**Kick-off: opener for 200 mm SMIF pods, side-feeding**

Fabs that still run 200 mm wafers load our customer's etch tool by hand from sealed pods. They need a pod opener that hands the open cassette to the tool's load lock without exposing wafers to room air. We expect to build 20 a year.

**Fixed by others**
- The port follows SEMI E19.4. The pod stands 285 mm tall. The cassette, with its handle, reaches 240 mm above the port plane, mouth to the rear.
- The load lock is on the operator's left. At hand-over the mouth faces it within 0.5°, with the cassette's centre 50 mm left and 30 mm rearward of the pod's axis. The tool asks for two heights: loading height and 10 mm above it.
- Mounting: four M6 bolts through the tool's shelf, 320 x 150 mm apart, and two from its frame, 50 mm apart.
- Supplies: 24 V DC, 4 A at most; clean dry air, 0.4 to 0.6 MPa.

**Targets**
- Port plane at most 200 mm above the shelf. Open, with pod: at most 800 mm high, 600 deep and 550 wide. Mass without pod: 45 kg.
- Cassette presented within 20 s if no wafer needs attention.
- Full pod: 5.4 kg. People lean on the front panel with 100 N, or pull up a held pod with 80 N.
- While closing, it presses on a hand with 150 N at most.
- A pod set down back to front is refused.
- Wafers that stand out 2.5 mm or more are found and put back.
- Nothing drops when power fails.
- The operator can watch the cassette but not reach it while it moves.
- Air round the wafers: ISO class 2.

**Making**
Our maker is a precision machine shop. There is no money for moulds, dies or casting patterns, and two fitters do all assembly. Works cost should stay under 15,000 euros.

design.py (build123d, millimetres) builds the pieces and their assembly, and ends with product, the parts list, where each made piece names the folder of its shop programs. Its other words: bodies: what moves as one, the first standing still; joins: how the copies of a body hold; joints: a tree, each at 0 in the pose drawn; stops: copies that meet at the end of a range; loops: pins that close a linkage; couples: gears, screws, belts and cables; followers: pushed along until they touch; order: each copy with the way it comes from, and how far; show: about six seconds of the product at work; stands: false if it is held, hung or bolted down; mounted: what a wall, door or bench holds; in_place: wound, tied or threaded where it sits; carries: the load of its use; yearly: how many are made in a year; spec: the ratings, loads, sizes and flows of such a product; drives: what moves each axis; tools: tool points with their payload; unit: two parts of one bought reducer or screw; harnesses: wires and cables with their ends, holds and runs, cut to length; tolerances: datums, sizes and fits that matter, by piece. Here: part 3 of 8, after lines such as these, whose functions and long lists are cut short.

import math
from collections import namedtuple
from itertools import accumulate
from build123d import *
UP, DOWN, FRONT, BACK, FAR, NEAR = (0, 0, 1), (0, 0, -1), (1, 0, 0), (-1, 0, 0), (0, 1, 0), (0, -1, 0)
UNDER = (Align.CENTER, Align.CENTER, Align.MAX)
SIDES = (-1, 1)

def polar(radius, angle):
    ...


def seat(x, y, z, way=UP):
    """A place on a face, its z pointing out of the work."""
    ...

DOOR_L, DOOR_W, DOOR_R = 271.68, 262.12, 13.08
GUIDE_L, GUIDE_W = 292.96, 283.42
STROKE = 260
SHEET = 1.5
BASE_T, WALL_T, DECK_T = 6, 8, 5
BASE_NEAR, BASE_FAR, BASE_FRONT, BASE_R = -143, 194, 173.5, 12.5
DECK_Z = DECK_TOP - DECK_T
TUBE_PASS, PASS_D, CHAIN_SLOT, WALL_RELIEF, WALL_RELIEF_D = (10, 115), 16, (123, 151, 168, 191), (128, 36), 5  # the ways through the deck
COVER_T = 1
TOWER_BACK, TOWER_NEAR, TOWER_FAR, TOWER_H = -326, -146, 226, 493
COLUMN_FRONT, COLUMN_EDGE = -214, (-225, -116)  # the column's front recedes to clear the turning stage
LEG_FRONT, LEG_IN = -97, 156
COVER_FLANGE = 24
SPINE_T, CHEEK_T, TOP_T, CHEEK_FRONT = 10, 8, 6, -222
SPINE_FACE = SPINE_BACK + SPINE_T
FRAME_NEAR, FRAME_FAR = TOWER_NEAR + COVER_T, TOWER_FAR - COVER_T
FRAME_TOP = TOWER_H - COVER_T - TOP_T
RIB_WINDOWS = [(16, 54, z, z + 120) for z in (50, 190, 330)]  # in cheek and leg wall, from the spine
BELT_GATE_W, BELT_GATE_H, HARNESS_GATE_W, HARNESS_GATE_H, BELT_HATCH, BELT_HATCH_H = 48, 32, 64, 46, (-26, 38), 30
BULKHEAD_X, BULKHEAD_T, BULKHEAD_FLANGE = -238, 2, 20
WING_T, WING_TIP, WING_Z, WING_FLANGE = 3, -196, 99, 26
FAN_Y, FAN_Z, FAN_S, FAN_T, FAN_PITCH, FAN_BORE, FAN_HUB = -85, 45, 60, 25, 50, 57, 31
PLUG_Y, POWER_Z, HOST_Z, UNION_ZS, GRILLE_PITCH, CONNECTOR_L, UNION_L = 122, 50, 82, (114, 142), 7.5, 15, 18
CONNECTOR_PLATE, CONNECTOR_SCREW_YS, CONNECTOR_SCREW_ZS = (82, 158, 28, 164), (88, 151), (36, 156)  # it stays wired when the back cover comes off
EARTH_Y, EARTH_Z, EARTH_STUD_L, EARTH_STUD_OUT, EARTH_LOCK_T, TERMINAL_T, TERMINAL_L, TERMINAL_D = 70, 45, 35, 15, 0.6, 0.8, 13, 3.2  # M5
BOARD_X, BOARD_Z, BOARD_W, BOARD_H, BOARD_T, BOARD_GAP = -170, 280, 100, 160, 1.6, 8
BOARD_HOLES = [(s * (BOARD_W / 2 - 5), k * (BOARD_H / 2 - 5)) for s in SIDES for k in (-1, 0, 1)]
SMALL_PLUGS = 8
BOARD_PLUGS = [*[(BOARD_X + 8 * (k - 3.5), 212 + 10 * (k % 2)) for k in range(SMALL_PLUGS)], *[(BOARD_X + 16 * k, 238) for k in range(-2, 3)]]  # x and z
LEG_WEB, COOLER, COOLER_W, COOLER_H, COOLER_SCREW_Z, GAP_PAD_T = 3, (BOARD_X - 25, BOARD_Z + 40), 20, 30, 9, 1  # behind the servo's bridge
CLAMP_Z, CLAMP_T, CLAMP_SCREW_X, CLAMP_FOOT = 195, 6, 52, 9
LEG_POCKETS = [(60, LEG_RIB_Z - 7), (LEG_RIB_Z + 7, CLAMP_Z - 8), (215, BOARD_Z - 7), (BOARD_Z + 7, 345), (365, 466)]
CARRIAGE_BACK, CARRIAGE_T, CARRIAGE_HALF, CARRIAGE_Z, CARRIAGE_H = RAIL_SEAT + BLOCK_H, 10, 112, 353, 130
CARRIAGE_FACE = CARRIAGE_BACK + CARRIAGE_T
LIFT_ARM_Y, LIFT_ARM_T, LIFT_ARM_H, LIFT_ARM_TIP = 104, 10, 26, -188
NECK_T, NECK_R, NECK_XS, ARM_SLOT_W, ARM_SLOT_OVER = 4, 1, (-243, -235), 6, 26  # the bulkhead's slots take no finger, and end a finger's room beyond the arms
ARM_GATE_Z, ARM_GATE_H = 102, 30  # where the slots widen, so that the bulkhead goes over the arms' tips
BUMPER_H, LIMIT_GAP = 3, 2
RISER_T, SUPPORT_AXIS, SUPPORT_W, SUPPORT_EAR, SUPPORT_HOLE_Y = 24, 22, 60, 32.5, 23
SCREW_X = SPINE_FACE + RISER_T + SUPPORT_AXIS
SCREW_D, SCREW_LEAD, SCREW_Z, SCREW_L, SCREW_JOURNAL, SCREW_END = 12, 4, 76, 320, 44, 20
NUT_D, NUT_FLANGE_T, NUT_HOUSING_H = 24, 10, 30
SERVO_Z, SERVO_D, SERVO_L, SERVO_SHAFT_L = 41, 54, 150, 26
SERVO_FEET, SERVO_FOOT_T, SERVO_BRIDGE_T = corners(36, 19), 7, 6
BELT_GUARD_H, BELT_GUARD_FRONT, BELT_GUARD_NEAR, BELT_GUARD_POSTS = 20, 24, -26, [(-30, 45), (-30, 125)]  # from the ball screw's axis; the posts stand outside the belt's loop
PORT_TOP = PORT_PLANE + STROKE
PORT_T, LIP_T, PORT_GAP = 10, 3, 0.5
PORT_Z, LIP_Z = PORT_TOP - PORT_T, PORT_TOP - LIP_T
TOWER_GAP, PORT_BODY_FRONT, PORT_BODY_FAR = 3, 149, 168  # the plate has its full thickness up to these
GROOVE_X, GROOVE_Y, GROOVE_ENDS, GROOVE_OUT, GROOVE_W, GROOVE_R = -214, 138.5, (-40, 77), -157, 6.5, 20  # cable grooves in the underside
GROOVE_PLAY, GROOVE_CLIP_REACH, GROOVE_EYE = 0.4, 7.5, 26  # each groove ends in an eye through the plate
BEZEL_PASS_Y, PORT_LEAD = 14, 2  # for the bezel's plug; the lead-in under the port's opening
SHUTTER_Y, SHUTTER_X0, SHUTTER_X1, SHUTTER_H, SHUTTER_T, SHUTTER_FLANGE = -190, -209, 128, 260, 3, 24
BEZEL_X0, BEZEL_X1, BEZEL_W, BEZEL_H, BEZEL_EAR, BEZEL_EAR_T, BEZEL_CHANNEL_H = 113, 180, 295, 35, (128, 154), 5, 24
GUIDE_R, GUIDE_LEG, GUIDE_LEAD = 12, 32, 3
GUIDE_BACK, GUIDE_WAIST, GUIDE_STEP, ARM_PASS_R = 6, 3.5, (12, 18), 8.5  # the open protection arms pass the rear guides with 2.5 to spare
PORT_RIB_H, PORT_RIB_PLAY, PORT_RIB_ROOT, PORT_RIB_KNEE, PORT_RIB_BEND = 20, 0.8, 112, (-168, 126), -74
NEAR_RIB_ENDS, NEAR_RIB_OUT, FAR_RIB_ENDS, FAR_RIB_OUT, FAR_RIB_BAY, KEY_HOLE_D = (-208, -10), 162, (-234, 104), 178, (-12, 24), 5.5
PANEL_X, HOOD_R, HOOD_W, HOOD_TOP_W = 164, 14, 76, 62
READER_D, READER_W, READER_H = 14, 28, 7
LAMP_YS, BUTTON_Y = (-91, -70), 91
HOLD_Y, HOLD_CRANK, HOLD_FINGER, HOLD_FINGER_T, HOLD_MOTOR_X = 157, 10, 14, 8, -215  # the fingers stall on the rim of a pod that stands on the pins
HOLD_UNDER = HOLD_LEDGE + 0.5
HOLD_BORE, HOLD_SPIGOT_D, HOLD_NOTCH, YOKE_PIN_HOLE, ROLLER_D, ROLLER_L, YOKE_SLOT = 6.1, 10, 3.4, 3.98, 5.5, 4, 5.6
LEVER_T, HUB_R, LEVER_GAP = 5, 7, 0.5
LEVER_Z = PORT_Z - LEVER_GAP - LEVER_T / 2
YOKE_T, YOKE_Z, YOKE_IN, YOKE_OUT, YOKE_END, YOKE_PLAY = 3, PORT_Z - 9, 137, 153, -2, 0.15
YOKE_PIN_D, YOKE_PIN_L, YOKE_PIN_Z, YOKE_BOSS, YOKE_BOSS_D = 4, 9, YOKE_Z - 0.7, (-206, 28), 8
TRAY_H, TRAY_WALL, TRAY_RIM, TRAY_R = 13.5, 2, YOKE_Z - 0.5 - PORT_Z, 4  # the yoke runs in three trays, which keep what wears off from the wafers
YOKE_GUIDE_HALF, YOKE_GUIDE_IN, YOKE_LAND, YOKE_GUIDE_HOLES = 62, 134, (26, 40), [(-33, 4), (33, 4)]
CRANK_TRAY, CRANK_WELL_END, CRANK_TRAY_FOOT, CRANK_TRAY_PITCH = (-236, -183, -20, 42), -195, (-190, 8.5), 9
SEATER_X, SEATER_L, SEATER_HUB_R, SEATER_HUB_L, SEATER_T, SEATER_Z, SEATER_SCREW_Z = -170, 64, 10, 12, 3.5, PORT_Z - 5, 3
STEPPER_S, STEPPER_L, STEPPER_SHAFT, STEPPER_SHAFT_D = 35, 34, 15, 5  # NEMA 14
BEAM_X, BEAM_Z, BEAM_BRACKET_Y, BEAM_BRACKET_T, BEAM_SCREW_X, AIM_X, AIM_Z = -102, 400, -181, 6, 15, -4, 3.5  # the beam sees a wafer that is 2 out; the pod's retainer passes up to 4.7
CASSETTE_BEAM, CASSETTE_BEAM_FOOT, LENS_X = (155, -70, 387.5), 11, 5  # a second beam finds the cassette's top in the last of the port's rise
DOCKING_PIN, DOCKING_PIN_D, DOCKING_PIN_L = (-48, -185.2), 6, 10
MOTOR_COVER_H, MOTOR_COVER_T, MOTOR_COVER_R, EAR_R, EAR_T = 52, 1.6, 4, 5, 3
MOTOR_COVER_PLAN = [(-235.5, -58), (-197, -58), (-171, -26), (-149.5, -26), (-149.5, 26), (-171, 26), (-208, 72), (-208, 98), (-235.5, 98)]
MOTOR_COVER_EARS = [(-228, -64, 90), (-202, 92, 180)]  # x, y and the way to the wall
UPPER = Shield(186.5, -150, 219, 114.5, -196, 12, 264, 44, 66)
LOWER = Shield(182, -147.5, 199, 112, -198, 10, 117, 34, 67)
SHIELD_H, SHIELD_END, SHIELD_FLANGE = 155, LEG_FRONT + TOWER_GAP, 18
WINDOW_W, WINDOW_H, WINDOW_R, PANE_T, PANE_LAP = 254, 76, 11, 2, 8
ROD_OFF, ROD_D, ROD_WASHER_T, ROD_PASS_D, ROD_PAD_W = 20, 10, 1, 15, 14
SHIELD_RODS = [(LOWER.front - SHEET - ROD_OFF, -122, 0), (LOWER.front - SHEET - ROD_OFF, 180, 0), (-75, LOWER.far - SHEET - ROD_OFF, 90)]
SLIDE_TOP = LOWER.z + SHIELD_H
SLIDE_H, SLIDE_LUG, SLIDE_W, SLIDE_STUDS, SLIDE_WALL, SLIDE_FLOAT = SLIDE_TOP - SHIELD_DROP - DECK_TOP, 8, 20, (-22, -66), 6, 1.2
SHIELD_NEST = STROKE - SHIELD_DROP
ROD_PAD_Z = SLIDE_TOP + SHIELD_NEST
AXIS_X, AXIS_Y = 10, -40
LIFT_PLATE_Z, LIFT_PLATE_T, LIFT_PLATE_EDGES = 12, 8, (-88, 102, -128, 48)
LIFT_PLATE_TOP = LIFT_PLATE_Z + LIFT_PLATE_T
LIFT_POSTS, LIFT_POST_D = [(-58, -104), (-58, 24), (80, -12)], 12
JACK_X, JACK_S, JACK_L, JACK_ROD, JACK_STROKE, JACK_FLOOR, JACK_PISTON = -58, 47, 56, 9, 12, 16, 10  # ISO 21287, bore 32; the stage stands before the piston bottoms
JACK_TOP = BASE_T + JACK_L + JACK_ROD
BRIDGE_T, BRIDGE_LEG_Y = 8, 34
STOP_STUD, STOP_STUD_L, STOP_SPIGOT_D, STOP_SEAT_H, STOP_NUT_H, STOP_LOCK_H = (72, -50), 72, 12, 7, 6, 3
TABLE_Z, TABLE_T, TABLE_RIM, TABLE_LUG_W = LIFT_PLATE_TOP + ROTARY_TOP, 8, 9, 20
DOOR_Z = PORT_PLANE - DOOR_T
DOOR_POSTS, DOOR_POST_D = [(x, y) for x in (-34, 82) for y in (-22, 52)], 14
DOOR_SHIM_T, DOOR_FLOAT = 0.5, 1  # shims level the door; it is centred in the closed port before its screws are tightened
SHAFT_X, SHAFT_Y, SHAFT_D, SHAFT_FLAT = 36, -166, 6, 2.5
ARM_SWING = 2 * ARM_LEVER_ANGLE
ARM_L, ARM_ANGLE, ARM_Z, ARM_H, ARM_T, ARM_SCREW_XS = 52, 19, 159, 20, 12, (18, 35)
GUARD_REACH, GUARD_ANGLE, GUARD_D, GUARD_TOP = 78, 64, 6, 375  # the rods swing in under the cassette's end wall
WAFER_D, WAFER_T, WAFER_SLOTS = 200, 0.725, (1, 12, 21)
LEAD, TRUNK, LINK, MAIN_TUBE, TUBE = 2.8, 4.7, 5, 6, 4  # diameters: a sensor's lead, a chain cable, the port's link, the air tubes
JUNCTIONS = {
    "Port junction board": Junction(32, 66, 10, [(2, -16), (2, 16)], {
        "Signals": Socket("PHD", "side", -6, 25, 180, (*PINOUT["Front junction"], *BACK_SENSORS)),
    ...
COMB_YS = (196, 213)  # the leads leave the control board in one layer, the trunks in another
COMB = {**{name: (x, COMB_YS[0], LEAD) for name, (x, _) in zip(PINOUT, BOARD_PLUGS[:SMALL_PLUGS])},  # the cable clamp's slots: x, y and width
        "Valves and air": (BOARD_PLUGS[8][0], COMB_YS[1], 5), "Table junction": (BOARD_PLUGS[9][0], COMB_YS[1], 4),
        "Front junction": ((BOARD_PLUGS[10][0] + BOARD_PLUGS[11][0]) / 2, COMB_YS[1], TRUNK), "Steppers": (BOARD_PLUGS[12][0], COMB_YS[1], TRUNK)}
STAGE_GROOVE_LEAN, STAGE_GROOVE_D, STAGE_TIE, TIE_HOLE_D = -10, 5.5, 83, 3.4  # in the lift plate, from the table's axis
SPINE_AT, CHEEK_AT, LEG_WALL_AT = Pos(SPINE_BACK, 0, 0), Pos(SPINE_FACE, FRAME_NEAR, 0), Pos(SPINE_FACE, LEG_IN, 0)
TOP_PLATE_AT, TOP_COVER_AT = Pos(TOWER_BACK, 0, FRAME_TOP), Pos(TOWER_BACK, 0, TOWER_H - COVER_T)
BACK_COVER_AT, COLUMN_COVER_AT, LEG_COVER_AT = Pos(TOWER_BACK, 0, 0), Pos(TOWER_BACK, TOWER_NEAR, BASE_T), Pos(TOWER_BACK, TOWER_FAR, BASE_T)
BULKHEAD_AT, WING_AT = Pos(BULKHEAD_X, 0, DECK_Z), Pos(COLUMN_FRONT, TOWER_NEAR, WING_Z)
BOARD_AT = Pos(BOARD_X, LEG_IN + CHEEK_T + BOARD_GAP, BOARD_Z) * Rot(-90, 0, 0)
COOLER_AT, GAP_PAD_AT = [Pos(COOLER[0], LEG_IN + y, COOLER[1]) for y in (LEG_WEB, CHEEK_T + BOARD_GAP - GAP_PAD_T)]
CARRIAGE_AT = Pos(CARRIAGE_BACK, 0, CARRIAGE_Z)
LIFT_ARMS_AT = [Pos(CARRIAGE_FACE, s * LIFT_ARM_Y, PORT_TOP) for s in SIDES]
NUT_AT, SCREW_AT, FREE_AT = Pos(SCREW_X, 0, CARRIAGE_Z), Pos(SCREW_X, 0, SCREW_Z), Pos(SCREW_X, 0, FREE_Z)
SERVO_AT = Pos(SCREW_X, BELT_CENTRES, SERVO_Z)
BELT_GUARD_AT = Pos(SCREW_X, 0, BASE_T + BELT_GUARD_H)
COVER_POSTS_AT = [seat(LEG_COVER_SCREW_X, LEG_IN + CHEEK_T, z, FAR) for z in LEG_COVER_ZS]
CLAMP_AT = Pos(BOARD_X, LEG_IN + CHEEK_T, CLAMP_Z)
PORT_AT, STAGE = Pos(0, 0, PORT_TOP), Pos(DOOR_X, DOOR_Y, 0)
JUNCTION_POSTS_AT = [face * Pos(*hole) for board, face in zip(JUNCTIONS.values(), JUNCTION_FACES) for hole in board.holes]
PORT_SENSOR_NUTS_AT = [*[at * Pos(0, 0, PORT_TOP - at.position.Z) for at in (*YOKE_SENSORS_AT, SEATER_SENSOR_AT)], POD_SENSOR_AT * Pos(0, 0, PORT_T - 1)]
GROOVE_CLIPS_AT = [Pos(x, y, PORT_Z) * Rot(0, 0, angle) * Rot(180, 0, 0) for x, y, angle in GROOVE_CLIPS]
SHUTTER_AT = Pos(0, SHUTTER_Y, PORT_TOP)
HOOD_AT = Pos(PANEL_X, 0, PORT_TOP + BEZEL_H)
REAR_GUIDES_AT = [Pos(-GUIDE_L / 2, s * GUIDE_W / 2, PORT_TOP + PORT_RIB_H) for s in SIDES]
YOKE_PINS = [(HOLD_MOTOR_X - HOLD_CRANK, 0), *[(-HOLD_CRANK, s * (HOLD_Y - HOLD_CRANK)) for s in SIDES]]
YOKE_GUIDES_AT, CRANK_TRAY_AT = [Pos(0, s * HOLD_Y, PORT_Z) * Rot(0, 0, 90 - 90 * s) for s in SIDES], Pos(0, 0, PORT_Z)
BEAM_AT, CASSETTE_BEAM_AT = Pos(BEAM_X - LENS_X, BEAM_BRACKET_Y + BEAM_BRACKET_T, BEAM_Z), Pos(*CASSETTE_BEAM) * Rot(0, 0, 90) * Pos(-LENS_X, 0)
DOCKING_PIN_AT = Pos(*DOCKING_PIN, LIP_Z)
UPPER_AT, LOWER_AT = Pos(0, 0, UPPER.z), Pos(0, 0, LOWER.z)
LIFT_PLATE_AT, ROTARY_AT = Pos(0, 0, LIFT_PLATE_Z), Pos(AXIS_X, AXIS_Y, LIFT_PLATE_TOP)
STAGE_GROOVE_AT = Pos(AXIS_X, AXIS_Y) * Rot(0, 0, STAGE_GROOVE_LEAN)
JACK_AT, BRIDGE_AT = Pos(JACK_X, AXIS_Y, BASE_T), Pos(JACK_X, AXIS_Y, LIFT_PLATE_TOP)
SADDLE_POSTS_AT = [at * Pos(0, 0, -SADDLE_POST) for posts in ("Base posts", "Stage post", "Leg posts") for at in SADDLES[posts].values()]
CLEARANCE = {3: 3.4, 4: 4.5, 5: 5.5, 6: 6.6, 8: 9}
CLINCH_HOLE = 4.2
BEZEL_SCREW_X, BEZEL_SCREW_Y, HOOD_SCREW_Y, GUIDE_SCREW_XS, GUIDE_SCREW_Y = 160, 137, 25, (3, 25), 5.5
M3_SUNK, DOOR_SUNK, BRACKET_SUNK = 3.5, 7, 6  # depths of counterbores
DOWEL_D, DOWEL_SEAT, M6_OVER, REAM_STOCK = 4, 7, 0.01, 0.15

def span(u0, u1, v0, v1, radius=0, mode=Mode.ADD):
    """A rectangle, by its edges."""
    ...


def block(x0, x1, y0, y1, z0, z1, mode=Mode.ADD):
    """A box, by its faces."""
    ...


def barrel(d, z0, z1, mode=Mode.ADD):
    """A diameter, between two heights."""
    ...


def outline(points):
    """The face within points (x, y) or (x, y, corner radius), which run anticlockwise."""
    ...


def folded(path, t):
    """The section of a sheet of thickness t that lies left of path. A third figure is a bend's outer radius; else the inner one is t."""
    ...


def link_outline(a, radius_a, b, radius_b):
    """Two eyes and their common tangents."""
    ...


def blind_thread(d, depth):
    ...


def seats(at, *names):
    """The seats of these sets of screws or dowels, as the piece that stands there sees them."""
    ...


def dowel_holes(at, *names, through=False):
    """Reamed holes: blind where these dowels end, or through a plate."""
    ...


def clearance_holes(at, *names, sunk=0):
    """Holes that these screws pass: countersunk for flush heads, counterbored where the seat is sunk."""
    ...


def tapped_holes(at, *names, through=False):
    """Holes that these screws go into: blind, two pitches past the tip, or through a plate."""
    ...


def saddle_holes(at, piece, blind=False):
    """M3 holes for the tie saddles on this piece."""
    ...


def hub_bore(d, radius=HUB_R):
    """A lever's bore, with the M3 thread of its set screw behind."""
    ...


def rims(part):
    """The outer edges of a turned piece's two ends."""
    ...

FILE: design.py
def make_leg_wall():
    with BuildPart() as wall:
        with BuildSketch(Plane.XZ):
            span(0, LEG_FRONT - COVER_T - SPINE_FACE, BASE_T, FRAME_TOP)
            for x, width, top in ((SCREW_X, BELT_GATE_W, BELT_GATE_H), (BOARD_X, HARNESS_GATE_W, HARNESS_GATE_H)):  # ways for the belt and the harness
                span(x - SPINE_FACE - width / 2, x - SPINE_FACE + width / 2, -top, top, radius=6, mode=Mode.SUBTRACT)
            for window in RIB_WINDOWS:  # behind the bulkhead
                span(*window, radius=10, mode=Mode.SUBTRACT)
        extrude(amount=-CHEEK_T)
        with BuildSketch(Plane.XZ.offset(-CHEEK_T)):  # pockets behind the board
            for up in LEG_POCKETS:
                span(BULKHEAD_X - SPINE_FACE + 8, LEG_FRONT - SPINE_FACE - 18, *up, radius=10)
        extrude(amount=CHEEK_T - LEG_WEB, mode=Mode.SUBTRACT)
        clearance_holes(LEG_WALL_AT, "Bulkhead screw", "Heat block screw")
        tapped_holes(LEG_WALL_AT, "Tower foot screw", "Top plate screw", "Spine screw")
        tapped_holes(LEG_WALL_AT, "Cable clamp screw", through=True)
        saddle_holes(LEG_WALL_AT, "Leg wall")
        dowel_holes(LEG_WALL_AT, "Tower dowel")
        with Locations(*[LEG_WALL_AT.inverse() * BOARD_AT * Pos(x, y, -BOARD_GAP) for x, y in BOARD_HOLES], *[LEG_WALL_AT.inverse() * at for at in (*COVER_POSTS_AT, *SADDLE_POSTS_AT[3:])]):
            add(blind_thread(3, 5.5), mode=Mode.SUBTRACT)
    return wall.part


def tower_plan(inset):
    """The tower from above, from its back face, so far inside the covers."""
    column, edge, bulkhead, leg = (x - TOWER_BACK for x in (COLUMN_FRONT, COLUMN_EDGE[0], BULKHEAD_X, LEG_FRONT))
    return outline([(inset, TOWER_NEAR + inset, 2), (column - 2 * inset, TOWER_NEAR + inset, 2), (edge - 2 * inset, COLUMN_EDGE[1] - 5 * inset, 2),
                    (bulkhead, COLUMN_EDGE[1] - 5 * inset, 3.5), (bulkhead, LEG_IN, 3.5), (leg - inset, LEG_IN), (leg - inset, TOWER_FAR - inset, 2), (inset, TOWER_FAR - inset, 2)])


def make_top_plate():
    with BuildPart() as plate:
        extrude(tower_plan(COVER_T), TOP_T)
        clearance_holes(TOP_PLATE_AT, "Top plate screw")
        tapped_holes(TOP_PLATE_AT, "Top cover screw", through=True)
    return plate.part


def make_top_cover():
    with BuildPart() as cover:
        extrude(tower_plan(0), COVER_T)
        clearance_holes(TOP_COVER_AT, "Top cover screw")
    return cover.part


def make_column_cover():
    edge = COLUMN_EDGE[1] - TOWER_NEAR
    path = [(0, COVER_FLANGE), (0, 0), (COLUMN_FRONT - TOWER_BACK, 0), (COLUMN_EDGE[0] - TOWER_BACK, edge), (BULKHEAD_X + 1 - TOWER_BACK, edge)]
    with BuildPart() as cover:
        extrude(folded(path, COVER_T), TOWER_H - COVER_T - BASE_T)
        clearance_holes(COLUMN_COVER_AT, "Back screw", "Wing screw")
    return cover.part


def make_leg_cover():
    front = LEG_FRONT - TOWER_BACK
    with BuildPart() as cover:
        extrude(folded([(front, LEG_IN - TOWER_FAR), (front, 0), (0, 0), (0, -COVER_FLANGE)], COVER_T), TOWER_H - COVER_T - BASE_T)
        clearance_holes(LEG_COVER_AT, "Back screw", "Leg cover screw")
    return cover.part


def make_back_cover():
    with BuildPart() as cover:
        with BuildSketch(Plane.YZ):
            span(TOWER_NEAR + COVER_FLANGE + 0.5, TOWER_FAR - COVER_FLANGE - 0.5, BASE_T, TOWER_H - COVER_T, radius=1)
            for k in range(-3, 4):  # the fan's grille
                with Locations((FAN_Y, FAN_Z + GRILLE_PITCH * k)):
                    SlotOverall(round(math.sqrt(FAN_BORE ** 2 - (2 * GRILLE_PITCH * k) ** 2)), 5, mode=Mode.SUBTRACT)
            span(*[edge + 0.5 * s for edge, s in zip(CONNECTOR_PLATE, 2 * SIDES)], radius=3.5, mode=Mode.SUBTRACT)
            with Locations((EARTH_Y, EARTH_Z)):
                Circle(7.1, mode=Mode.SUBTRACT)
        extrude(amount=COVER_T)
        clearance_holes(BACK_COVER_AT, "Back screw")
    return cover.part


def make_connector_plate():
    with BuildPart() as plate:
        with BuildSketch(Plane.YZ):
            span(*CONNECTOR_PLATE, radius=3)
            with Locations((PLUG_Y, POWER_Z), (PLUG_Y, HOST_Z)):
                Circle(8.1, mode=Mode.SUBTRACT)
            with Locations(*[(PLUG_Y, z) for z in UNION_ZS]):
                Circle(7.1, mode=Mode.SUBTRACT)
        extrude(amount=COVER_T)
        clearance_holes(BACK_COVER_AT, "Connector plate screw")
    return plate.part


def make_bulkhead():
    near, gate, neck = FRAME_NEAR + CHEEK_T, LIFT_ARM_T / 2 + 1, ARM_SLOT_W / 2
    half = [(gate, ARM_GATE_Z, 1), (gate, ARM_GATE_Z + ARM_GATE_H, 1), (neck, ARM_GATE_Z + ARM_GATE_H + 3, 1), (neck, PORT_TOP + LIFT_ARM_H + ARM_SLOT_OVER, 2)]
    arm_slot = outline(half + [(-y, z, radius) for y, z, radius in half[::-1]])
    with BuildPart() as bulkhead:
        extrude(folded([(-BULKHEAD_FLANGE, near), (0, near), (0, LEG_IN), (-BULKHEAD_FLANGE, LEG_IN)], BULKHEAD_T), FRAME_TOP - DECK_Z - 0.5)
        with BuildSketch(Plane.YZ):  # slots for the carriage arms
            with Locations(*[(s * LIFT_ARM_Y, -DECK_Z) for s in SIDES]):
                add(arm_slot)
        extrude(amount=-BULKHEAD_T, mode=Mode.SUBTRACT)
        with Locations(*seats(BULKHEAD_AT, "Bulkhead screw")):
            Cylinder(CLINCH_HOLE / 2, CHEEK_T + BULKHEAD_T, align=UNDER, mode=Mode.SUBTRACT)
    return bulkhead.part


def make_tower_wing():
    with BuildPart() as wing:
        extrude(folded([(0, WING_TIP - TOWER_NEAR), (0, 0), (-WING_FLANGE, 0)], WING_T), TOWER_H - WING_Z)
        clearance_holes(WING_AT, "Wing screw")
    return wing.part


def bare_board(width, length, holes):
    with BuildPart() as board:
        with BuildSketch():
            Rectangle(width, length)
            with Locations(*holes):
                Circle(1.6, mode=Mode.SUBTRACT)
        extrude(amount=BOARD_T)
    return board.part


def make_control_board():
    return bare_board(BOARD_W, BOARD_H, BOARD_HOLES)


def junction_board(name):
    board = JUNCTIONS[name]
    return bare_board(board.width, board.length, board.holes)


def make_port_junction_board():
    return junction_board("Port junction board")


def make_back_junction_board():
    return junction_board("Back junction board")


def make_door_junction_board():
    return junction_board("Door junction board")


def make_heat_block():
    with BuildPart() as piece:  # leads the heat of the servo's bridge into the leg wall
        block(-COOLER_W / 2, COOLER_W / 2, 0, CHEEK_T - LEG_WEB + BOARD_GAP - GAP_PAD_T, -COOLER_H / 2, COOLER_H / 2)
        tapped_holes(COOLER_AT, "Heat block screw")
    return piece.part


def make_cable_clamp():
    inner, outer, toe = BOARD_PLUGS[SMALL_PLUGS - 1][0] - BOARD_X + 6, CLAMP_SCREW_X - 6, CLAMP_SCREW_X + 5
    leads, trunks = (y - LEG_IN - CHEEK_T for y in COMB_YS)
    half = [(inner, leads - 3, 3), (inner, 0), (toe, 0), (toe, CLAMP_FOOT), (outer, CLAMP_FOOT, 3), (outer, trunks + 4, 3)]
    with BuildPart() as clamp:  # each cable is pressed into a slot of its own width, so that the board's plugs bear no pull
        with BuildSketch():
            add(outline(half + [(-x, *rest) for x, *rest in half[::-1]]))
            for x, y, width in COMB.values():
                with Locations((x - BOARD_X, leads - 3 if y == COMB_YS[0] else trunks + 3)):
                    SlotCenterToCenter(6, width, rotation=90, mode=Mode.SUBTRACT)
        extrude(amount=CLAMP_T / 2, both=True)
        clearance_holes(CLAMP_AT, "Cable clamp screw")
    return clamp.part


# ---- Elevator
def make_carriage_plate():
    with BuildPart() as plate:
        with BuildSketch(Plane.YZ):
            span(-CARRIAGE_HALF, CARRIAGE_HALF, 0, CARRIAGE_H, radius=3)
            span(-SUPPORT_W / 2 - 4, SUPPORT_W / 2 + 4, NUT_HOUSING_H + 3, 2 * CARRIAGE_H, radius=6, mode=Mode.SUBTRACT)  # passes the upper riser
        extrude(amount=CARRIAGE_T)
        clearance_holes(CARRIAGE_AT, "Carriage screw", sunk=M3_SUNK)
        clearance_holes(CARRIAGE_AT, "Carriage arm screw", "Nut housing screw")
        dowel_holes(CARRIAGE_AT, "Carriage dowel", through=True)
    return plate.part


def make_carriage_arm():
    tip = LIFT_ARM_TIP - CARRIAGE_FACE
    with BuildPart() as arm:
        with BuildSketch(Plane.XZ):
            add(outline([(0, -42), (22, -42), (48, 0, 6), (tip, 0), (tip, LIFT_ARM_H, 3), (48, LIFT_ARM_H, 6), (22, 58), (0, 58)]))
        extrude(amount=LIFT_ARM_T / 2, both=True)
        with BuildSketch():  # the neck that runs in the bulkhead's slot
            for s in SIDES:
                span(*[x - CARRIAGE_FACE for x in NECK_XS], s * NECK_T / 2, s * LIFT_ARM_T, radius=NECK_R)
        extrude(amount=CARRIAGE_H, both=True, mode=Mode.SUBTRACT)
        clearance_holes(LIFT_ARMS_AT[0], "Port plate screw")
        tapped_holes(LIFT_ARMS_AT[0], "Carriage arm screw")
        dowel_holes(LIFT_ARMS_AT[0], "Carriage dowel")
        dowel_holes(LIFT_ARMS_AT[0], "Port plate dowel", through=True)
    return arm.part


def make_nut_housing():
    with BuildPart() as housing:
        block(CARRIAGE_FACE - SCREW_X, 18, -26, 26, 0, NUT_HOUSING_H)
        chamfer(housing.edges().filter_by(Axis.Z).group_by(Axis.X)[-1], 5)
        Hole(NUT_D / 2 + 0.25)
        tapped_holes(NUT_AT, "Nut housing screw", "Ball nut screw")
    return housing.part


def make_lower_riser():
    with BuildPart() as riser:  # its top carries the lower bumper, its foot shuts the belt guard's slot
        block(-SUPPORT_AXIS - RISER_T, -SUPPORT_AXIS, -SUPPORT_W / 2, SUPPORT_W / 2, BASE_T + BELT_GUARD_H + 4 - SCREW_Z, CARRIAGE_Z - STROKE - BUMPER_H - SCREW_Z)
        clearance_holes(SCREW_AT, "Support screw")
    return riser.part


def make_upper_riser():
    with BuildPart() as riser:
        block(-SUPPORT_AXIS - RISER_T, -SUPPORT_AXIS, -SUPPORT_W / 2, SUPPORT_W / 2, -10, 10)
        clearance_holes(FREE_AT, "Support screw")
    return riser.part


def make_servo_bridge():
    foot, inner, outer, toe = BASE_T - SERVO_Z, 24, 30, 42
    half = [(inner, -SERVO_BRIDGE_T), (inner, foot), (toe, foot), (toe, foot + SERVO_FOOT_T), (outer, foot + SERVO_FOOT_T), (outer, 0)]
    with BuildPart() as bridge:  # its tunnel carries the belt guard on round the motor's pulley
        with BuildSketch(Plane.XZ):
            add(outline(half + [(-x, z) for x, z in half[::-1]]))
        extrude(amount=26, both=True)
        with BuildSketch():
            Circle(12.55)
            with Locations(*SERVO_FEET):
                SlotCenterToCenter(4, CLEARANCE[4], rotation=90)  # to tension the belt
        extrude(amount=foot, mode=Mode.SUBTRACT)
        clearance_holes(SERVO_AT, "Servo screw")
    return bridge.part


def make_belt_guard():
    back, far, skirt, corner = SPINE_FACE + 1 - SCREW_X, LEG_IN - 1, 1 - BELT_GUARD_H, 3
    front, near = BELT_GUARD_FRONT - corner, BELT_GUARD_NEAR + corner
    with BuildPart() as guard:
        with BuildSketch(Plane.XZ.offset(-far)):
            add(folded([(BELT_GUARD_FRONT, skirt), (BELT_GUARD_FRONT, COVER_T), (back, COVER_T)], COVER_T))
        extrude(amount=far - near)
        with BuildSketch(Plane.YZ.offset(back)):
            add(folded([(near, COVER_T), (BELT_GUARD_NEAR, COVER_T), (BELT_GUARD_NEAR, skirt)], COVER_T))
        extrude(amount=front - back)
        with BuildSketch():  # it slides on past the pulley's hub
            with Locations((back / 2, 0)):
                SlotCenterToCenter(-back, 31)
        extrude(amount=COVER_T, mode=Mode.SUBTRACT)
        clearance_holes(BELT_GUARD_AT, "Belt guard screw")
    return guard.part


# ---- Port plate and what rides on it
def rod_pads():
    """The pads that carry the shield rods; the closed port plate stands on the deck by these and the slides"""
    (x, near, _), (_, far, _), (back, y, _), half, front, side = *SHIELD_RODS, ROD_PAD_W / 2, PORT_BODY_FRONT, PORT_BODY_FAR
    nose, root = x + ROD_D / 2 + 1, 5.5
    return outline([(0, near - half - 6), (front, near - half - 6), (front, near - half, root), (nose, near - half, 3), (nose, near + half, 3), (front, near + half, root),
                    (front, far - 30, root), (nose, far - 30, 3), (nose, far + half, 3), (x - half, far + half, 3), (x - half, side, root), (back + half, side, root),
                    (back + half, y + half, 3), (back - half, y + half, 3), (back - half, side, root), (back - half - 6, side)])

def make_port_plate():
    back, column, edge = BULKHEAD_X + 2, COLUMN_FRONT + TOWER_GAP, COLUMN_EDGE[1] + TOWER_GAP
    with BuildPart() as plate:
        with BuildSketch() as plan:
            add(outline([(back, edge), (COLUMN_EDGE[0] + 2, edge, 4), (column, TOWER_NEAR, 4), (column, SHUTTER_Y), (SHUTTER_X1, SHUTTER_Y, 2),
                         (SHUTTER_X1, UPPER.near - 16, 4), (SHUTTER_X1 + 16, UPPER.near, 4), (UPPER.front, UPPER.near, UPPER.radius), (UPPER.front, UPPER.far, 3),
                         (SHIELD_END, UPPER.far), (SHIELD_END, LEG_IN - TOWER_GAP, 4), (back, LEG_IN - TOWER_GAP)]))
        extrude(amount=-LIP_T)
        with BuildSketch():  # full thickness within the shields; they nest under the lip
            add(plan.sketch)
            add(outline([(back, SHUTTER_Y + 8), (LOWER.wing - 5, SHUTTER_Y + 8), (LOWER.wing - 5, BASE_NEAR, 6),
                         (PORT_BODY_FRONT, BASE_NEAR, 6), (PORT_BODY_FRONT, PORT_BODY_FAR, 6), (back, PORT_BODY_FAR)]), mode=Mode.INTERSECT)
        extrude(amount=-PORT_T)
        extrude(rod_pads(), ROD_PAD_Z - PORT_TOP)
        with BuildSketch():
            RectangleRounded(DOOR_L + 2 * PORT_GAP, DOOR_W + 2 * PORT_GAP, DOOR_R + PORT_GAP)
        extrude(amount=-PORT_T, mode=Mode.SUBTRACT)
        chamfer(plate.faces().sort_by(Axis.Z)[0].inner_wires()[0].edges(), PORT_LEAD)
        with BuildSketch():
            for s in SIDES:  # the open protection arms pass through these
                shaft, pin, rod = [(SHAFT_Y + v, s * (SHAFT_X + u)) for u, v in ((0, 0), polar(ARM_L, ARM_ANGLE - ARM_SWING), polar(GUARD_REACH, GUARD_ANGLE - ARM_SWING))]
                add(link_outline(shaft, ARM_PASS_R, pin, ARM_PASS_R))
                add(link_outline(pin, ARM_PASS_R - 0.5, rod, ARM_PASS_R - 0.5))
            with Locations((PANEL_X, BEZEL_PASS_Y)):
                Circle(PASS_D / 2)
            with Locations(*[(GROOVE_X, y) for y in GROOVE_ENDS]):
                SlotOverall(GROOVE_EYE, GROOVE_W + 2, rotation=90)
        extrude(amount=-PORT_T, mode=Mode.SUBTRACT)
        for s, d in zip(SIDES, (LEAD, LINK)):  # each groove is as deep as its cable is thick, so that the flat clips grip it
            half = (d + GROOVE_PLAY) / 2
            x, y, out, radius = GROOVE_X - half, GROOVE_Y + half, GROOVE_OUT - half, GROOVE_R + half
            with BuildSketch(Plane.XY.offset(-PORT_T)):
                if s > 0:
                    add(folded([(155, y), (x, y, radius), (x, GROOVE_ENDS[1])], 2 * half))
                else:
                    add(folded([(x, GROOVE_ENDS[0]), (x, -y, radius), (out, -y, radius), (out, SHUTTER_Y + 18)], 2 * half))
                    with Locations((GROOVE_OUT, SHUTTER_Y + 18)):
                        Circle(half)
            extrude(amount=d, mode=Mode.SUBTRACT)
        with Locations(*[PORT_AT.inverse() * at for at in PORT_SENSOR_NUTS_AT]):
            Hole(2.5)  # M5 x 0.5
        with Locations((HOLD_MOTOR_X, 0), (SEATER_X, 0)):
            Hole(11.05)
        with Locations((0, -HOLD_Y), (0, HOLD_Y)):
            Hole(HOLD_SPIGOT_D / 2)
        clearance_holes(PORT_AT, "Bezel screw", "Port rib screw", "Rear guide screw", "Beam bracket screw", "Shield screw", "Shield rod screw", "Docking pin screw")
        clearance_holes(PORT_AT, "Stepper screw", sunk=M3_SUNK)
        tapped_holes(PORT_AT, "Port plate screw", "Shutter screw", "Yoke guide screw", "Crank tray screw", "Chain screw", "Motor cover screw", "Earth screw", through=True)
        saddle_holes(PORT_AT, "Port plate")
        with Locations(*[PORT_AT.inverse() * at for at in JUNCTION_POSTS_AT[:4]]):
            Hole(1.5)  # M3
        tapped_holes(PORT_AT, "Groove clip screw", "Bezel ear screw")
        dowel_holes(PORT_AT, "Port plate dowel", through=True)
    return plate.part


def port_rib(side, back, reach):
    """A rib from beside a carriage arm, round the pod's corner and on by the points of reach, which are given for the far side."""
    (knee_x, knee_y), x, y = PORT_RIB_KNEE, -GUIDE_L / 2 - PORT_RIB_PLAY, GUIDE_W / 2 + PORT_RIB_PLAY
    plan = [(back, PORT_RIB_ROOT, 3), (LIFT_ARM_TIP, PORT_RIB_ROOT, 6), (knee_x, knee_y, 12), (x, knee_y, 2), (x, y, GUIDE_R + PORT_RIB_PLAY), (PORT_RIB_BEND, y, 40), *reach]
    with BuildPart() as rib:  # carries the port plate's overhang past its opening, and the rear guide
        extrude(outline([(u, side * v, radius) for u, v, radius in plan[::side]]), PORT_RIB_H)
        tapped_holes(PORT_AT, "Port rib screw")
        clearance_holes(PORT_AT, "Rear guide screw")
    return rib.part


def make_near_port_rib():
    back, front = NEAR_RIB_ENDS
    return port_rib(-1, back, [(front, NEAR_RIB_OUT - 14, 3), (front, NEAR_RIB_OUT, 3), (back, NEAR_RIB_OUT, 3)])


def make_far_port_rib():
    (back, front), (start, end), bay, leg = FAR_RIB_ENDS, FAR_RIB_BAY, HOLD_Y + HUB_R + 2, LEG_IN - TOWER_GAP
    with BuildPart() as rib:  # it bends round the hold-down
        add(port_rib(1, back, [(start, bay, 12), (end, bay, 12), (end + 14, leg, 12), (front, leg, 3), (front, PORT_BODY_FAR, 3), (end + 14, FAR_RIB_OUT, 40),
                               (start - 14, FAR_RIB_OUT, 40), (SHIELD_END, bay, 3), (SHIELD_END, leg, 6), (back, leg, 3)]))
        with Locations(seat(0, HOLD_Y, HOLD_UNDER + HOLD_FINGER_T / 2, FAR)):
            Hole(KEY_HOLE_D / 2)  # for the key of the latch's set screw
    return rib.part


def make_groove_clip():
    with BuildPart() as clip:  # keeps a cable in the port plate's groove
        with BuildSketch():
            span(-GROOVE_W / 2 - 1.5, GROOVE_CLIP_REACH + 5, -5, 5, radius=2)
        extrude(amount=COVER_T)
        clearance_holes(GROOVE_CLIPS_AT[0], "Groove clip screw")
    return clip.part


def make_shutter_plate():
    with BuildPart() as shutter:
        with BuildSketch(Plane.YZ.offset(SHUTTER_X0)):
            add(folded([(0, SHUTTER_H), (0, 0), (SHUTTER_FLANGE, 0)], SHUTTER_T))
        extrude(amount=SHUTTER_X1 - SHUTTER_X0)
        chamfer(shutter.edges().filter_by(Axis.Y).group_by(Axis.Z)[-1].sort_by(Axis.X)[-1], 11)
        clearance_holes(SHUTTER_AT, "Shutter screw")
    return shutter.part


def pod_room():
    """The room between the guides, SEMI E19.4, with its lead-in."""
    with BuildPart() as room:
        for z, flare in ((0, 0), (BEZEL_H - GUIDE_LEAD, 0), (BEZEL_H, GUIDE_LEAD)):
            with BuildSketch(Plane.XY.offset(z)):
                RectangleRounded(GUIDE_L + 2 * flare, GUIDE_W + 2 * flare, GUIDE_R + flare)
        loft(ruled=True)
    return room.part


def make_bezel():
    ear_x, ear_y = BEZEL_EAR
    ear = [(ear_x + 14, BEZEL_W / 2), (ear_x + 6, BEZEL_W / 2, 5.5), (ear_x + 6, ear_y + 6, 5.5), (ear_x - 6, ear_y + 6, 5.5), (ear_x - 6, BEZEL_W / 2, 5.5), (ear_x - 14, BEZEL_W / 2)]
    with BuildPart() as bezel:  # its inside forms both front guides
        extrude(outline([(BEZEL_X0, -BEZEL_W / 2), (BEZEL_X1, -BEZEL_W / 2, 5), (BEZEL_X1, BEZEL_W / 2, 5), (BEZEL_X0, BEZEL_W / 2)]), BEZEL_H)
        extrude(outline(ear + [(x, -y, *radius) for x, y, *radius in ear[::-1]]), BEZEL_EAR_T)
        add(pod_room(), mode=Mode.SUBTRACT)
        with BuildSketch():  # wiring channel
            span(PANEL_X - 10, PANEL_X + 10, -110, 110, radius=5)
        extrude(amount=BEZEL_CHANNEL_H, mode=Mode.SUBTRACT)
        with Locations(*[(PANEL_X, y) for y in (*LAMP_YS, 0)]):
            Hole(4.1)
        with Locations((PANEL_X, BUTTON_Y)):
            Hole(6.1)
        clearance_holes(PORT_AT, "Bezel ear screw", "Hood screw")
        tapped_holes(PORT_AT, "Bezel screw")
        saddle_holes(PORT_AT, "Bezel", blind=True)
    return bezel.part


def make_reader_hood():
    with BuildPart() as hood:
        Cylinder(HOOD_R, HOOD_W, rotation=(90, 0, 0))
        with BuildSketch(Plane.YZ):
            Polygon((-HOOD_W / 2, 0), (HOOD_W / 2, 0), (HOOD_TOP_W - HOOD_W / 2, 2 * HOOD_R), (HOOD_W / 2 - HOOD_TOP_W, 2 * HOOD_R), align=None)
        extrude(amount=HOOD_R + 1, both=True, mode=Mode.INTERSECT)
        with BuildSketch():  # the tag reader looks at the pod from here
            RectangleRounded(READER_D + 0.1, READER_W + 0.1, 3)
        extrude(amount=READER_H, mode=Mode.SUBTRACT)
        block(-HOOD_R, 0, -8, 8, 0, 5, Mode.SUBTRACT)
        tapped_holes(HOOD_AT, "Hood screw")
    return hood.part


def make_near_rear_guide():
    at, side = REAR_GUIDES_AT[0], -2 * GUIDE_SCREW_Y
    with BuildPart() as guide:
        extrude(outline([(-GUIDE_BACK, side, 2), (GUIDE_LEG, side, 2), (GUIDE_LEG, GUIDE_LEG), (-GUIDE_WAIST, GUIDE_LEG),
                         (-GUIDE_WAIST, GUIDE_STEP[1], 6), (-GUIDE_BACK, GUIDE_STEP[0], 2)]), BEZEL_H - PORT_RIB_H)
        add(at.inverse() * PORT_AT * pod_room(), mode=Mode.SUBTRACT)
        tapped_holes(at, "Rear guide screw")
    return guide.part


def make_far_rear_guide():
    with BuildPart() as guide:
        add(mirror(make_near_rear_guide(), Plane.XZ, mode=Mode.PRIVATE))
    return guide.part


def make_hold_down_bearing():
    with BuildPart() as bearing:
        barrel(HOLD_SPIGOT_D + 0.06, 0.1 - LEVER_GAP - PORT_T, 0)  # its end keeps the lever off the port plate
        barrel(2 * HUB_R, 0, HOLD_UNDER)
        chamfer(rims(bearing), 0.5)
        Hole(HOLD_BORE / 2)
    return bearing.part


def make_hold_down_shaft():
    bottom, top = LEVER_Z - LEVER_T / 2 - PORT_TOP, HOLD_UNDER + HOLD_FINGER_T
    with BuildPart() as shaft:
        barrel(SHAFT_D - 0.02, bottom, top)
        chamfer(rims(shaft), 0.3)
        for z in (bottom + LEVER_T / 2, top - HOLD_FINGER_T / 2):  # the set screws sit in notches, so that a pull on the pod can't strip the latch off
            block(-SHAFT_D, -SHAFT_FLAT, -SHAFT_D, SHAFT_D, z - HOLD_NOTCH / 2, z + HOLD_NOTCH / 2, Mode.SUBTRACT)
    return shaft.part


def make_hold_down_latch():
    with BuildPart() as finger:
        extrude(link_outline((0, 0), HUB_R, (HOLD_FINGER, 0), HUB_R), HOLD_FINGER_T / 2, both=True)
        chamfer(finger.edges().group_by(Axis.Z)[0], 1)  # leads it over the ledge of the pod's rim
        hub_bore(SHAFT_D)
    return finger.part


def pin_lever(bore, pin):
    with BuildPart() as lever:
        extrude(link_outline((0, 0), HUB_R, pin, 4.5), LEVER_T / 2, both=True)
        hub_bore(bore)
        with Locations(pin):
            Hole(YOKE_PIN_HOLE / 2)
    return lever.part


def make_hold_down_lever():
    return pin_lever(SHAFT_D, (HOLD_CRANK, HOLD_CRANK))


def make_hold_down_crank():
    return pin_lever(STEPPER_SHAFT_D, (HOLD_CRANK, 0))


def make_hold_down_yoke():
    middle, (boss_x, boss_y), travel = YOKE_PINS[0][0], YOKE_BOSS, 2 * HOLD_CRANK + 1
    half = [(middle - 9, -98, 6), (middle + 33, -YOKE_OUT, 6), (YOKE_END, -YOKE_OUT, 2), (YOKE_END, -YOKE_IN, 2), (middle + 41, -YOKE_IN, 6), (middle + 9, -96, 6)]
    with BuildPart() as yoke:
        with BuildSketch():
            add(outline(half + [(x, -y, radius) for x, y, radius in half[::-1]]))
            with Locations((boss_x - HOLD_CRANK, boss_y)):  # a third guide beside the crank keeps it from cocking
                SlotCenterToCenter(travel, 2 * YOKE_BOSS_D - 2)
                SlotCenterToCenter(travel, YOKE_BOSS_D + 0.1, mode=Mode.SUBTRACT)
            with Locations(YOKE_PINS[0]):
                SlotCenterToCenter(travel, YOKE_SLOT, rotation=90, mode=Mode.SUBTRACT)
            with Locations(*[(x, y - math.copysign(2, y)) for x, y in YOKE_PINS[1:]]):
                SlotCenterToCenter(5, YOKE_SLOT, rotation=90, mode=Mode.SUBTRACT)
        extrude(amount=YOKE_T)
    return yoke.part


def make_crank_pin():
    with BuildPart() as pin:  # its head carries the roller
        barrel(YOKE_PIN_D + M6_OVER, 0, YOKE_PIN_L)
        barrel(7, -1, 0)
        chamfer(rims(pin), 0.3)
    return pin.part


def make_yoke_guide():
    inner, edge, outer, (start, end) = YOKE_GUIDE_IN - HOLD_Y, YOKE_OUT - HOLD_Y, PORT_BODY_FAR - HOLD_Y, YOKE_LAND
    wall, beyond = inner + TRAY_WALL, YOKE_GUIDE_HALF + 2 * TRAY_R
    with BuildPart() as guide:  # a trough round the yoke's end, the lever and its roller; the same piece serves both sides
        with BuildSketch():
            span(-YOKE_GUIDE_HALF, YOKE_GUIDE_HALF, inner, outer, radius=1)
        extrude(amount=-TRAY_H)
        block(-beyond, beyond, wall, edge + YOKE_PLAY, YOKE_Z - PORT_Z, 0, Mode.SUBTRACT)  # down to the lands, on which the yoke slides
        with BuildSketch():  # it passes the ends without touching
            for s in SIDES:
                span(s * end, s * beyond, wall, edge + 2, radius=TRAY_R)
        extrude(amount=TRAY_RIM, mode=Mode.SUBTRACT)
        with BuildSketch():  # wells on both sides of each land
            span(-start, start, wall, outer - TRAY_WALL, radius=TRAY_R)
            for s in SIDES:
                span(s * end, s * (YOKE_GUIDE_HALF - TRAY_WALL), wall, edge + 2, radius=TRAY_R)
        extrude(amount=TRAY_WALL - TRAY_H, mode=Mode.SUBTRACT)
        clearance_holes(YOKE_GUIDES_AT[0], "Yoke guide screw", sunk=M3_SUNK)
    return guide.part


def make_crank_tray():
    (back, _, near, far), land = CRANK_TRAY, YOKE_Z - PORT_Z
    with BuildPart() as tray:  # under the crank's roller; its boss guides and carries the back of the yoke
        with BuildSketch(Plane.XY.offset(-TRAY_H)):
            span(*CRANK_TRAY, radius=TRAY_R + TRAY_WALL)
        extrude(amount=TRAY_H + TRAY_RIM)
        with BuildSketch():
            span(back + TRAY_WALL, CRANK_WELL_END, near + TRAY_WALL, far - TRAY_WALL, radius=TRAY_R)
        extrude(amount=TRAY_WALL - TRAY_H, mode=Mode.SUBTRACT)
        with BuildSketch():
            with Locations(CRANK_TRAY_FOOT):
                SlotCenterToCenter(CRANK_TRAY_PITCH, 8, rotation=90)
        extrude(amount=-TRAY_H)
        with Locations(YOKE_BOSS):
            barrel(YOKE_BOSS_D + 4, -TRAY_H, land)
            barrel(YOKE_BOSS_D, land, land + YOKE_T + 0.5)
        clearance_holes(CRANK_TRAY_AT, "Crank tray screw")
    return tray.part


def make_seater_arm():
    with BuildPart() as arm:  # its hub reaches up into the port plate's bore
        extrude(link_outline((0, 0), SEATER_HUB_R, (SEATER_L, 0), -SEATER_X - SEATER_L - WAFER_D / 2), SEATER_T)
        barrel(2 * SEATER_HUB_R, SEATER_T, SEATER_HUB_L)
        with Locations((0, 0, SEATER_SCREW_Z)):
            hub_bore(STEPPER_SHAFT_D, SEATER_HUB_R)
    return arm.part


def sensor_bracket(at, foot=0):
    """It hangs a beam's sensor under the port plate; a foot reaches out over the sensor."""
    top = PORT_Z - at.position.Z
    with BuildPart() as bracket:
        block(-27, 27, -BEAM_BRACKET_T, 0, -8, top)
        if foot:
            block(-27, 27, 0, foot, top - 12, top)
        clearance_holes(at, "Beam sensor screw")
        tapped_holes(at, "Beam bracket screw")
        tapped_holes(at, "Aiming screw", through=True)  # they tilt the beam onto its reflector
    return bracket.part


def make_beam_bracket():
    return sensor_bracket(BEAM_AT)


def make_cassette_sensor_bracket():
    return sensor_bracket(CASSETTE_BEAM_AT, CASSETTE_BEAM_FOOT + 4)


def make_docking_pin():
    with BuildPart() as pin:  # it enters the tool's frame as the shutter plate closes the opening
        barrel(DOCKING_PIN_D, -DOCKING_PIN_L, 0)
        chamfer(rims(pin), 0.5)
        tapped_holes(DOCKING_PIN_AT, "Docking pin screw")
    return pin.part


def motor_hood(inset):
    with BuildPart() as hood:
        with BuildSketch() as plan:
            Polygon(*MOTOR_COVER_PLAN, align=None)
            fillet(plan.vertices(), MOTOR_COVER_R + 1)
            if inset:
                offset(amount=-inset)
        extrude(amount=MOTOR_COVER_H - inset)
        fillet(hood.edges().group_by(Axis.Z)[-1], MOTOR_COVER_R - inset)
    return hood.part


def make_motor_cover():
    with BuildPart() as cover:  # over both steppers, their sensors and the back junction; the open protection arms stand beside it
        add(motor_hood(0))
        with BuildSketch():
            with Locations(*[Pos(x, y) * Rot(0, 0, way) * Pos(EAR_R, 0) for x, y, way in MOTOR_COVER_EARS]):
                SlotCenterToCenter(2 * EAR_R, 2 * EAR_R)
        extrude(amount=EAR_T)
        add(motor_hood(MOTOR_COVER_T), mode=Mode.SUBTRACT)
        clearance_holes(PORT_AT, "Motor cover screw")
    return cover.part


# ---- Shields
def shield_wall(shield):
    path = [(shield.wing, shield.tip), (shield.wing, shield.near), (shield.front, shield.near, shield.radius), (shield.front, shield.far), (SHIELD_END, shield.far)]
    with BuildPart() as wall:
        extrude(folded(path, SHEET), SHIELD_H)
        with BuildSketch(Plane.YZ.offset(shield.front)):
            with Locations((shield.window_y, shield.window_z)):
                RectangleRounded(WINDOW_W, WINDOW_H, WINDOW_R)
        extrude(amount=-SHEET, mode=Mode.SUBTRACT)
    return wall.part


def make_upper_shield():
    root, front_flange, far_flange = SHIELD_H - 4, (-134, 197), (SHIELD_END, 162)
    with BuildPart() as shield:
        add(shield_wall(UPPER))
        block(UPPER.wing - SHEET, UPPER.wing + 3, UPPER.tip, UPPER.near + SHEET, 0, SLIDE_TOP + 2 - UPPER.z, Mode.SUBTRACT)  # the wing ends over the lower one
        block(UPPER.front - SHEET, UPPER.front, front_flange[0] - SHEET, front_flange[1] + SHEET, root, SHIELD_H, Mode.SUBTRACT)  # bend reliefs
        block(far_flange[0], far_flange[1] + SHEET, UPPER.far - SHEET, UPPER.far, root, SHIELD_H, Mode.SUBTRACT)
        with BuildSketch(Plane.XZ.offset(-front_flange[1])):  # flanges under the port plate's lip
            add(folded([(UPPER.front, root), (UPPER.front, SHIELD_H), (UPPER.front - SHIELD_FLANGE, SHIELD_H)], SHEET))
        extrude(amount=front_flange[1] - front_flange[0])
        with BuildSketch(Plane.YZ.offset(far_flange[0])):
            add(folded([(UPPER.far, root), (UPPER.far, SHIELD_H), (UPPER.far - SHIELD_FLANGE, SHIELD_H)], SHEET))
        extrude(amount=far_flange[1] - far_flange[0])
        with Locations(*seats(UPPER_AT, "Shield screw")):
            Cylinder(CLINCH_HOLE / 2, LIP_T + SHEET, align=UNDER, mode=Mode.SUBTRACT)
        with Locations((PANEL_X, BEZEL_PASS_Y)):  # clears the grommet
            barrel(PASS_D + 5, root, SHIELD_H, Mode.SUBTRACT)
    return shield.part


def make_lower_shield():
    return shield_wall(LOWER)


def make_window():
    with BuildPart() as pane:
        with BuildSketch():
            RectangleRounded(WINDOW_H + 2 * PANE_LAP, WINDOW_W + 2 * PANE_LAP, WINDOW_R)
        extrude(amount=PANE_T)
    return pane.part


def make_shield_rod():
    length = SHIELD_NEST + SLIDE_LUG
    with BuildPart() as rod:  # the washer under it picks the lower shield up
        barrel(ROD_D, -length, 0)
        chamfer(rims(rod), 0.3)
        add(blind_thread(5, 12), mode=Mode.SUBTRACT)
        with Locations(seat(0, 0, -length, DOWN)):
            add(blind_thread(4, 9), mode=Mode.SUBTRACT)
    return rod.part


def make_shield_slide():
    with BuildPart() as slide:  # its foot lands on the deck
        with BuildSketch(Plane.XZ):
            add(outline([(-8.5, 0), (-8.5, -SLIDE_LUG), (7, -SLIDE_LUG), (7, -SLIDE_H), (12, -SLIDE_H), (12, 6 - SLIDE_H), (ROD_OFF, 6 - SLIDE_H), (ROD_OFF, 0)]))
        extrude(amount=SLIDE_W / 2, both=True)
        with BuildSketch():  # each slide guides only across its own wall, so that the three can't wedge against each other
            SlotCenterToCenter(SLIDE_FLOAT, ROD_D + 0.3, rotation=90)
        extrude(amount=-SLIDE_LUG, mode=Mode.SUBTRACT)
        with Locations(*[seat(ROD_OFF, 0, z, BACK) for z in SLIDE_STUDS]):
            barrel(5, 0, 1.2, Mode.SUBTRACT)
            barrel(CLEARANCE[3], 0, SLIDE_WALL, Mode.SUBTRACT)
            barrel(10, SLIDE_WALL, ROD_OFF, Mode.SUBTRACT)
    return slide.part


# ---- Stage lift and table
def make_lift_plate():
    notch, half, (back, front, near, far) = JACK_X + JACK_S / 2 + 2, JACK_S / 2 + 2, LIFT_PLATE_EDGES
    with BuildPart() as plate:
        extrude(outline([(back, near, 6), (front, near, 6), (front, far, 6), (back, far, 6), (back, AXIS_Y + half), (notch, AXIS_Y + half, 6),
                         (notch, AXIS_Y - half, 6), (back, AXIS_Y - half)]), LIFT_PLATE_T)
        with Locations(*LIFT_POSTS):
            Hole(LIFT_POST_D / 2 + 1)
        with Locations(STOP_STUD):
            Hole(4)  # M8
        with BuildSketch():  # the table's cables come down through the actuator's hollow shaft
            span(AXIS_X - 8, AXIS_X + 14, AXIS_Y - 8, AXIS_Y + 36, radius=6)
        extrude(amount=LIFT_PLATE_T, mode=Mode.SUBTRACT)
        with BuildSketch(Plane.XY.offset(LIFT_PLATE_T)):  # and run out under the actuator in this groove
            with Locations(STAGE_GROOVE_AT):
                span(-GROOVE_W / 2, GROOVE_W / 2, 20, STAGE_TIE + 15)
        extrude(amount=-STAGE_GROOVE_D, mode=Mode.SUBTRACT)
        with Locations(*[STAGE_GROOVE_AT * Pos(s * GROOVE_W, STAGE_TIE) for s in SIDES]):
            Hole(TIE_HOLE_D / 2)  # for their tie
        clearance_holes(LIFT_PLATE_AT, "Rotary actuator screw", "Lift bridge screw")
        tapped_holes(LIFT_PLATE_AT, "Lift bush screw", "Stage foot screw", through=True)
        with Locations(LIFT_PLATE_AT.inverse() * SADDLE_POSTS_AT[2]):
            Hole(1.5)  # M3
        dowel_holes(LIFT_PLATE_AT, "Actuator dowel", through=True)
    return plate.part


def make_lift_bridge():
    high, inner, outer = JACK_TOP - LIFT_PLATE_TOP, BRIDGE_LEG_Y - 7, BRIDGE_LEG_Y + 7
    with BuildPart() as bridge:
        with BuildSketch(Plane.YZ):
            add(outline([(-outer, 0), (-inner, 0), (-inner, high, 6), (inner, high, 6), (inner, 0), (outer, 0), (outer, high + BRIDGE_T, 3), (-outer, high + BRIDGE_T, 3)]))
        extrude(amount=12, both=True)
        clearance_holes(BRIDGE_AT, "Lift rod screw")
        tapped_holes(BRIDGE_AT, "Lift bridge screw")
    return bridge.part


def pillar(d, length):
    with BuildPart() as post:  # tapped M5 at both ends
        barrel(d, 0, length)
        chamfer(rims(post), 0.5)
        with Locations(seat(0, 0, length), seat(0, 0, 0, DOWN)):
            add(blind_thread(5, 13), mode=Mode.SUBTRACT)
    return post.part


def make_lift_post():
    return pillar(LIFT_POST_D, DECK_Z - BASE_T)


def make_door_post():
    return pillar(DOOR_POST_D, DOOR_Z - DOOR_SHIM_T - TABLE_Z - TABLE_T)


def make_stop_seat():
    with BuildPart() as boss:
        barrel(STOP_SPIGOT_D + 0.04, -DECK_T, 0)
        barrel(24, 0, STOP_SEAT_H)
        chamfer(rims(boss), 0.4)
        Hole(CLEARANCE[8] / 2)
    return boss.part


def make_stop_nut():
    with BuildPart() as nut:  # with the stage's two foot screws, it sets the port door flush with the port plate
        barrel(42, 0, 3.5)
        chamfer(rims(nut), 0.5)
        barrel(16, 0, STOP_NUT_H)
        Hole(4)  # M8
    return nut.part


def make_stop_lock_nut():
    with BuildPart() as nut:
        barrel(32, 0, STOP_LOCK_H)
        chamfer(rims(nut), 0.5)
        Hole(4)  # M8
    return nut.part
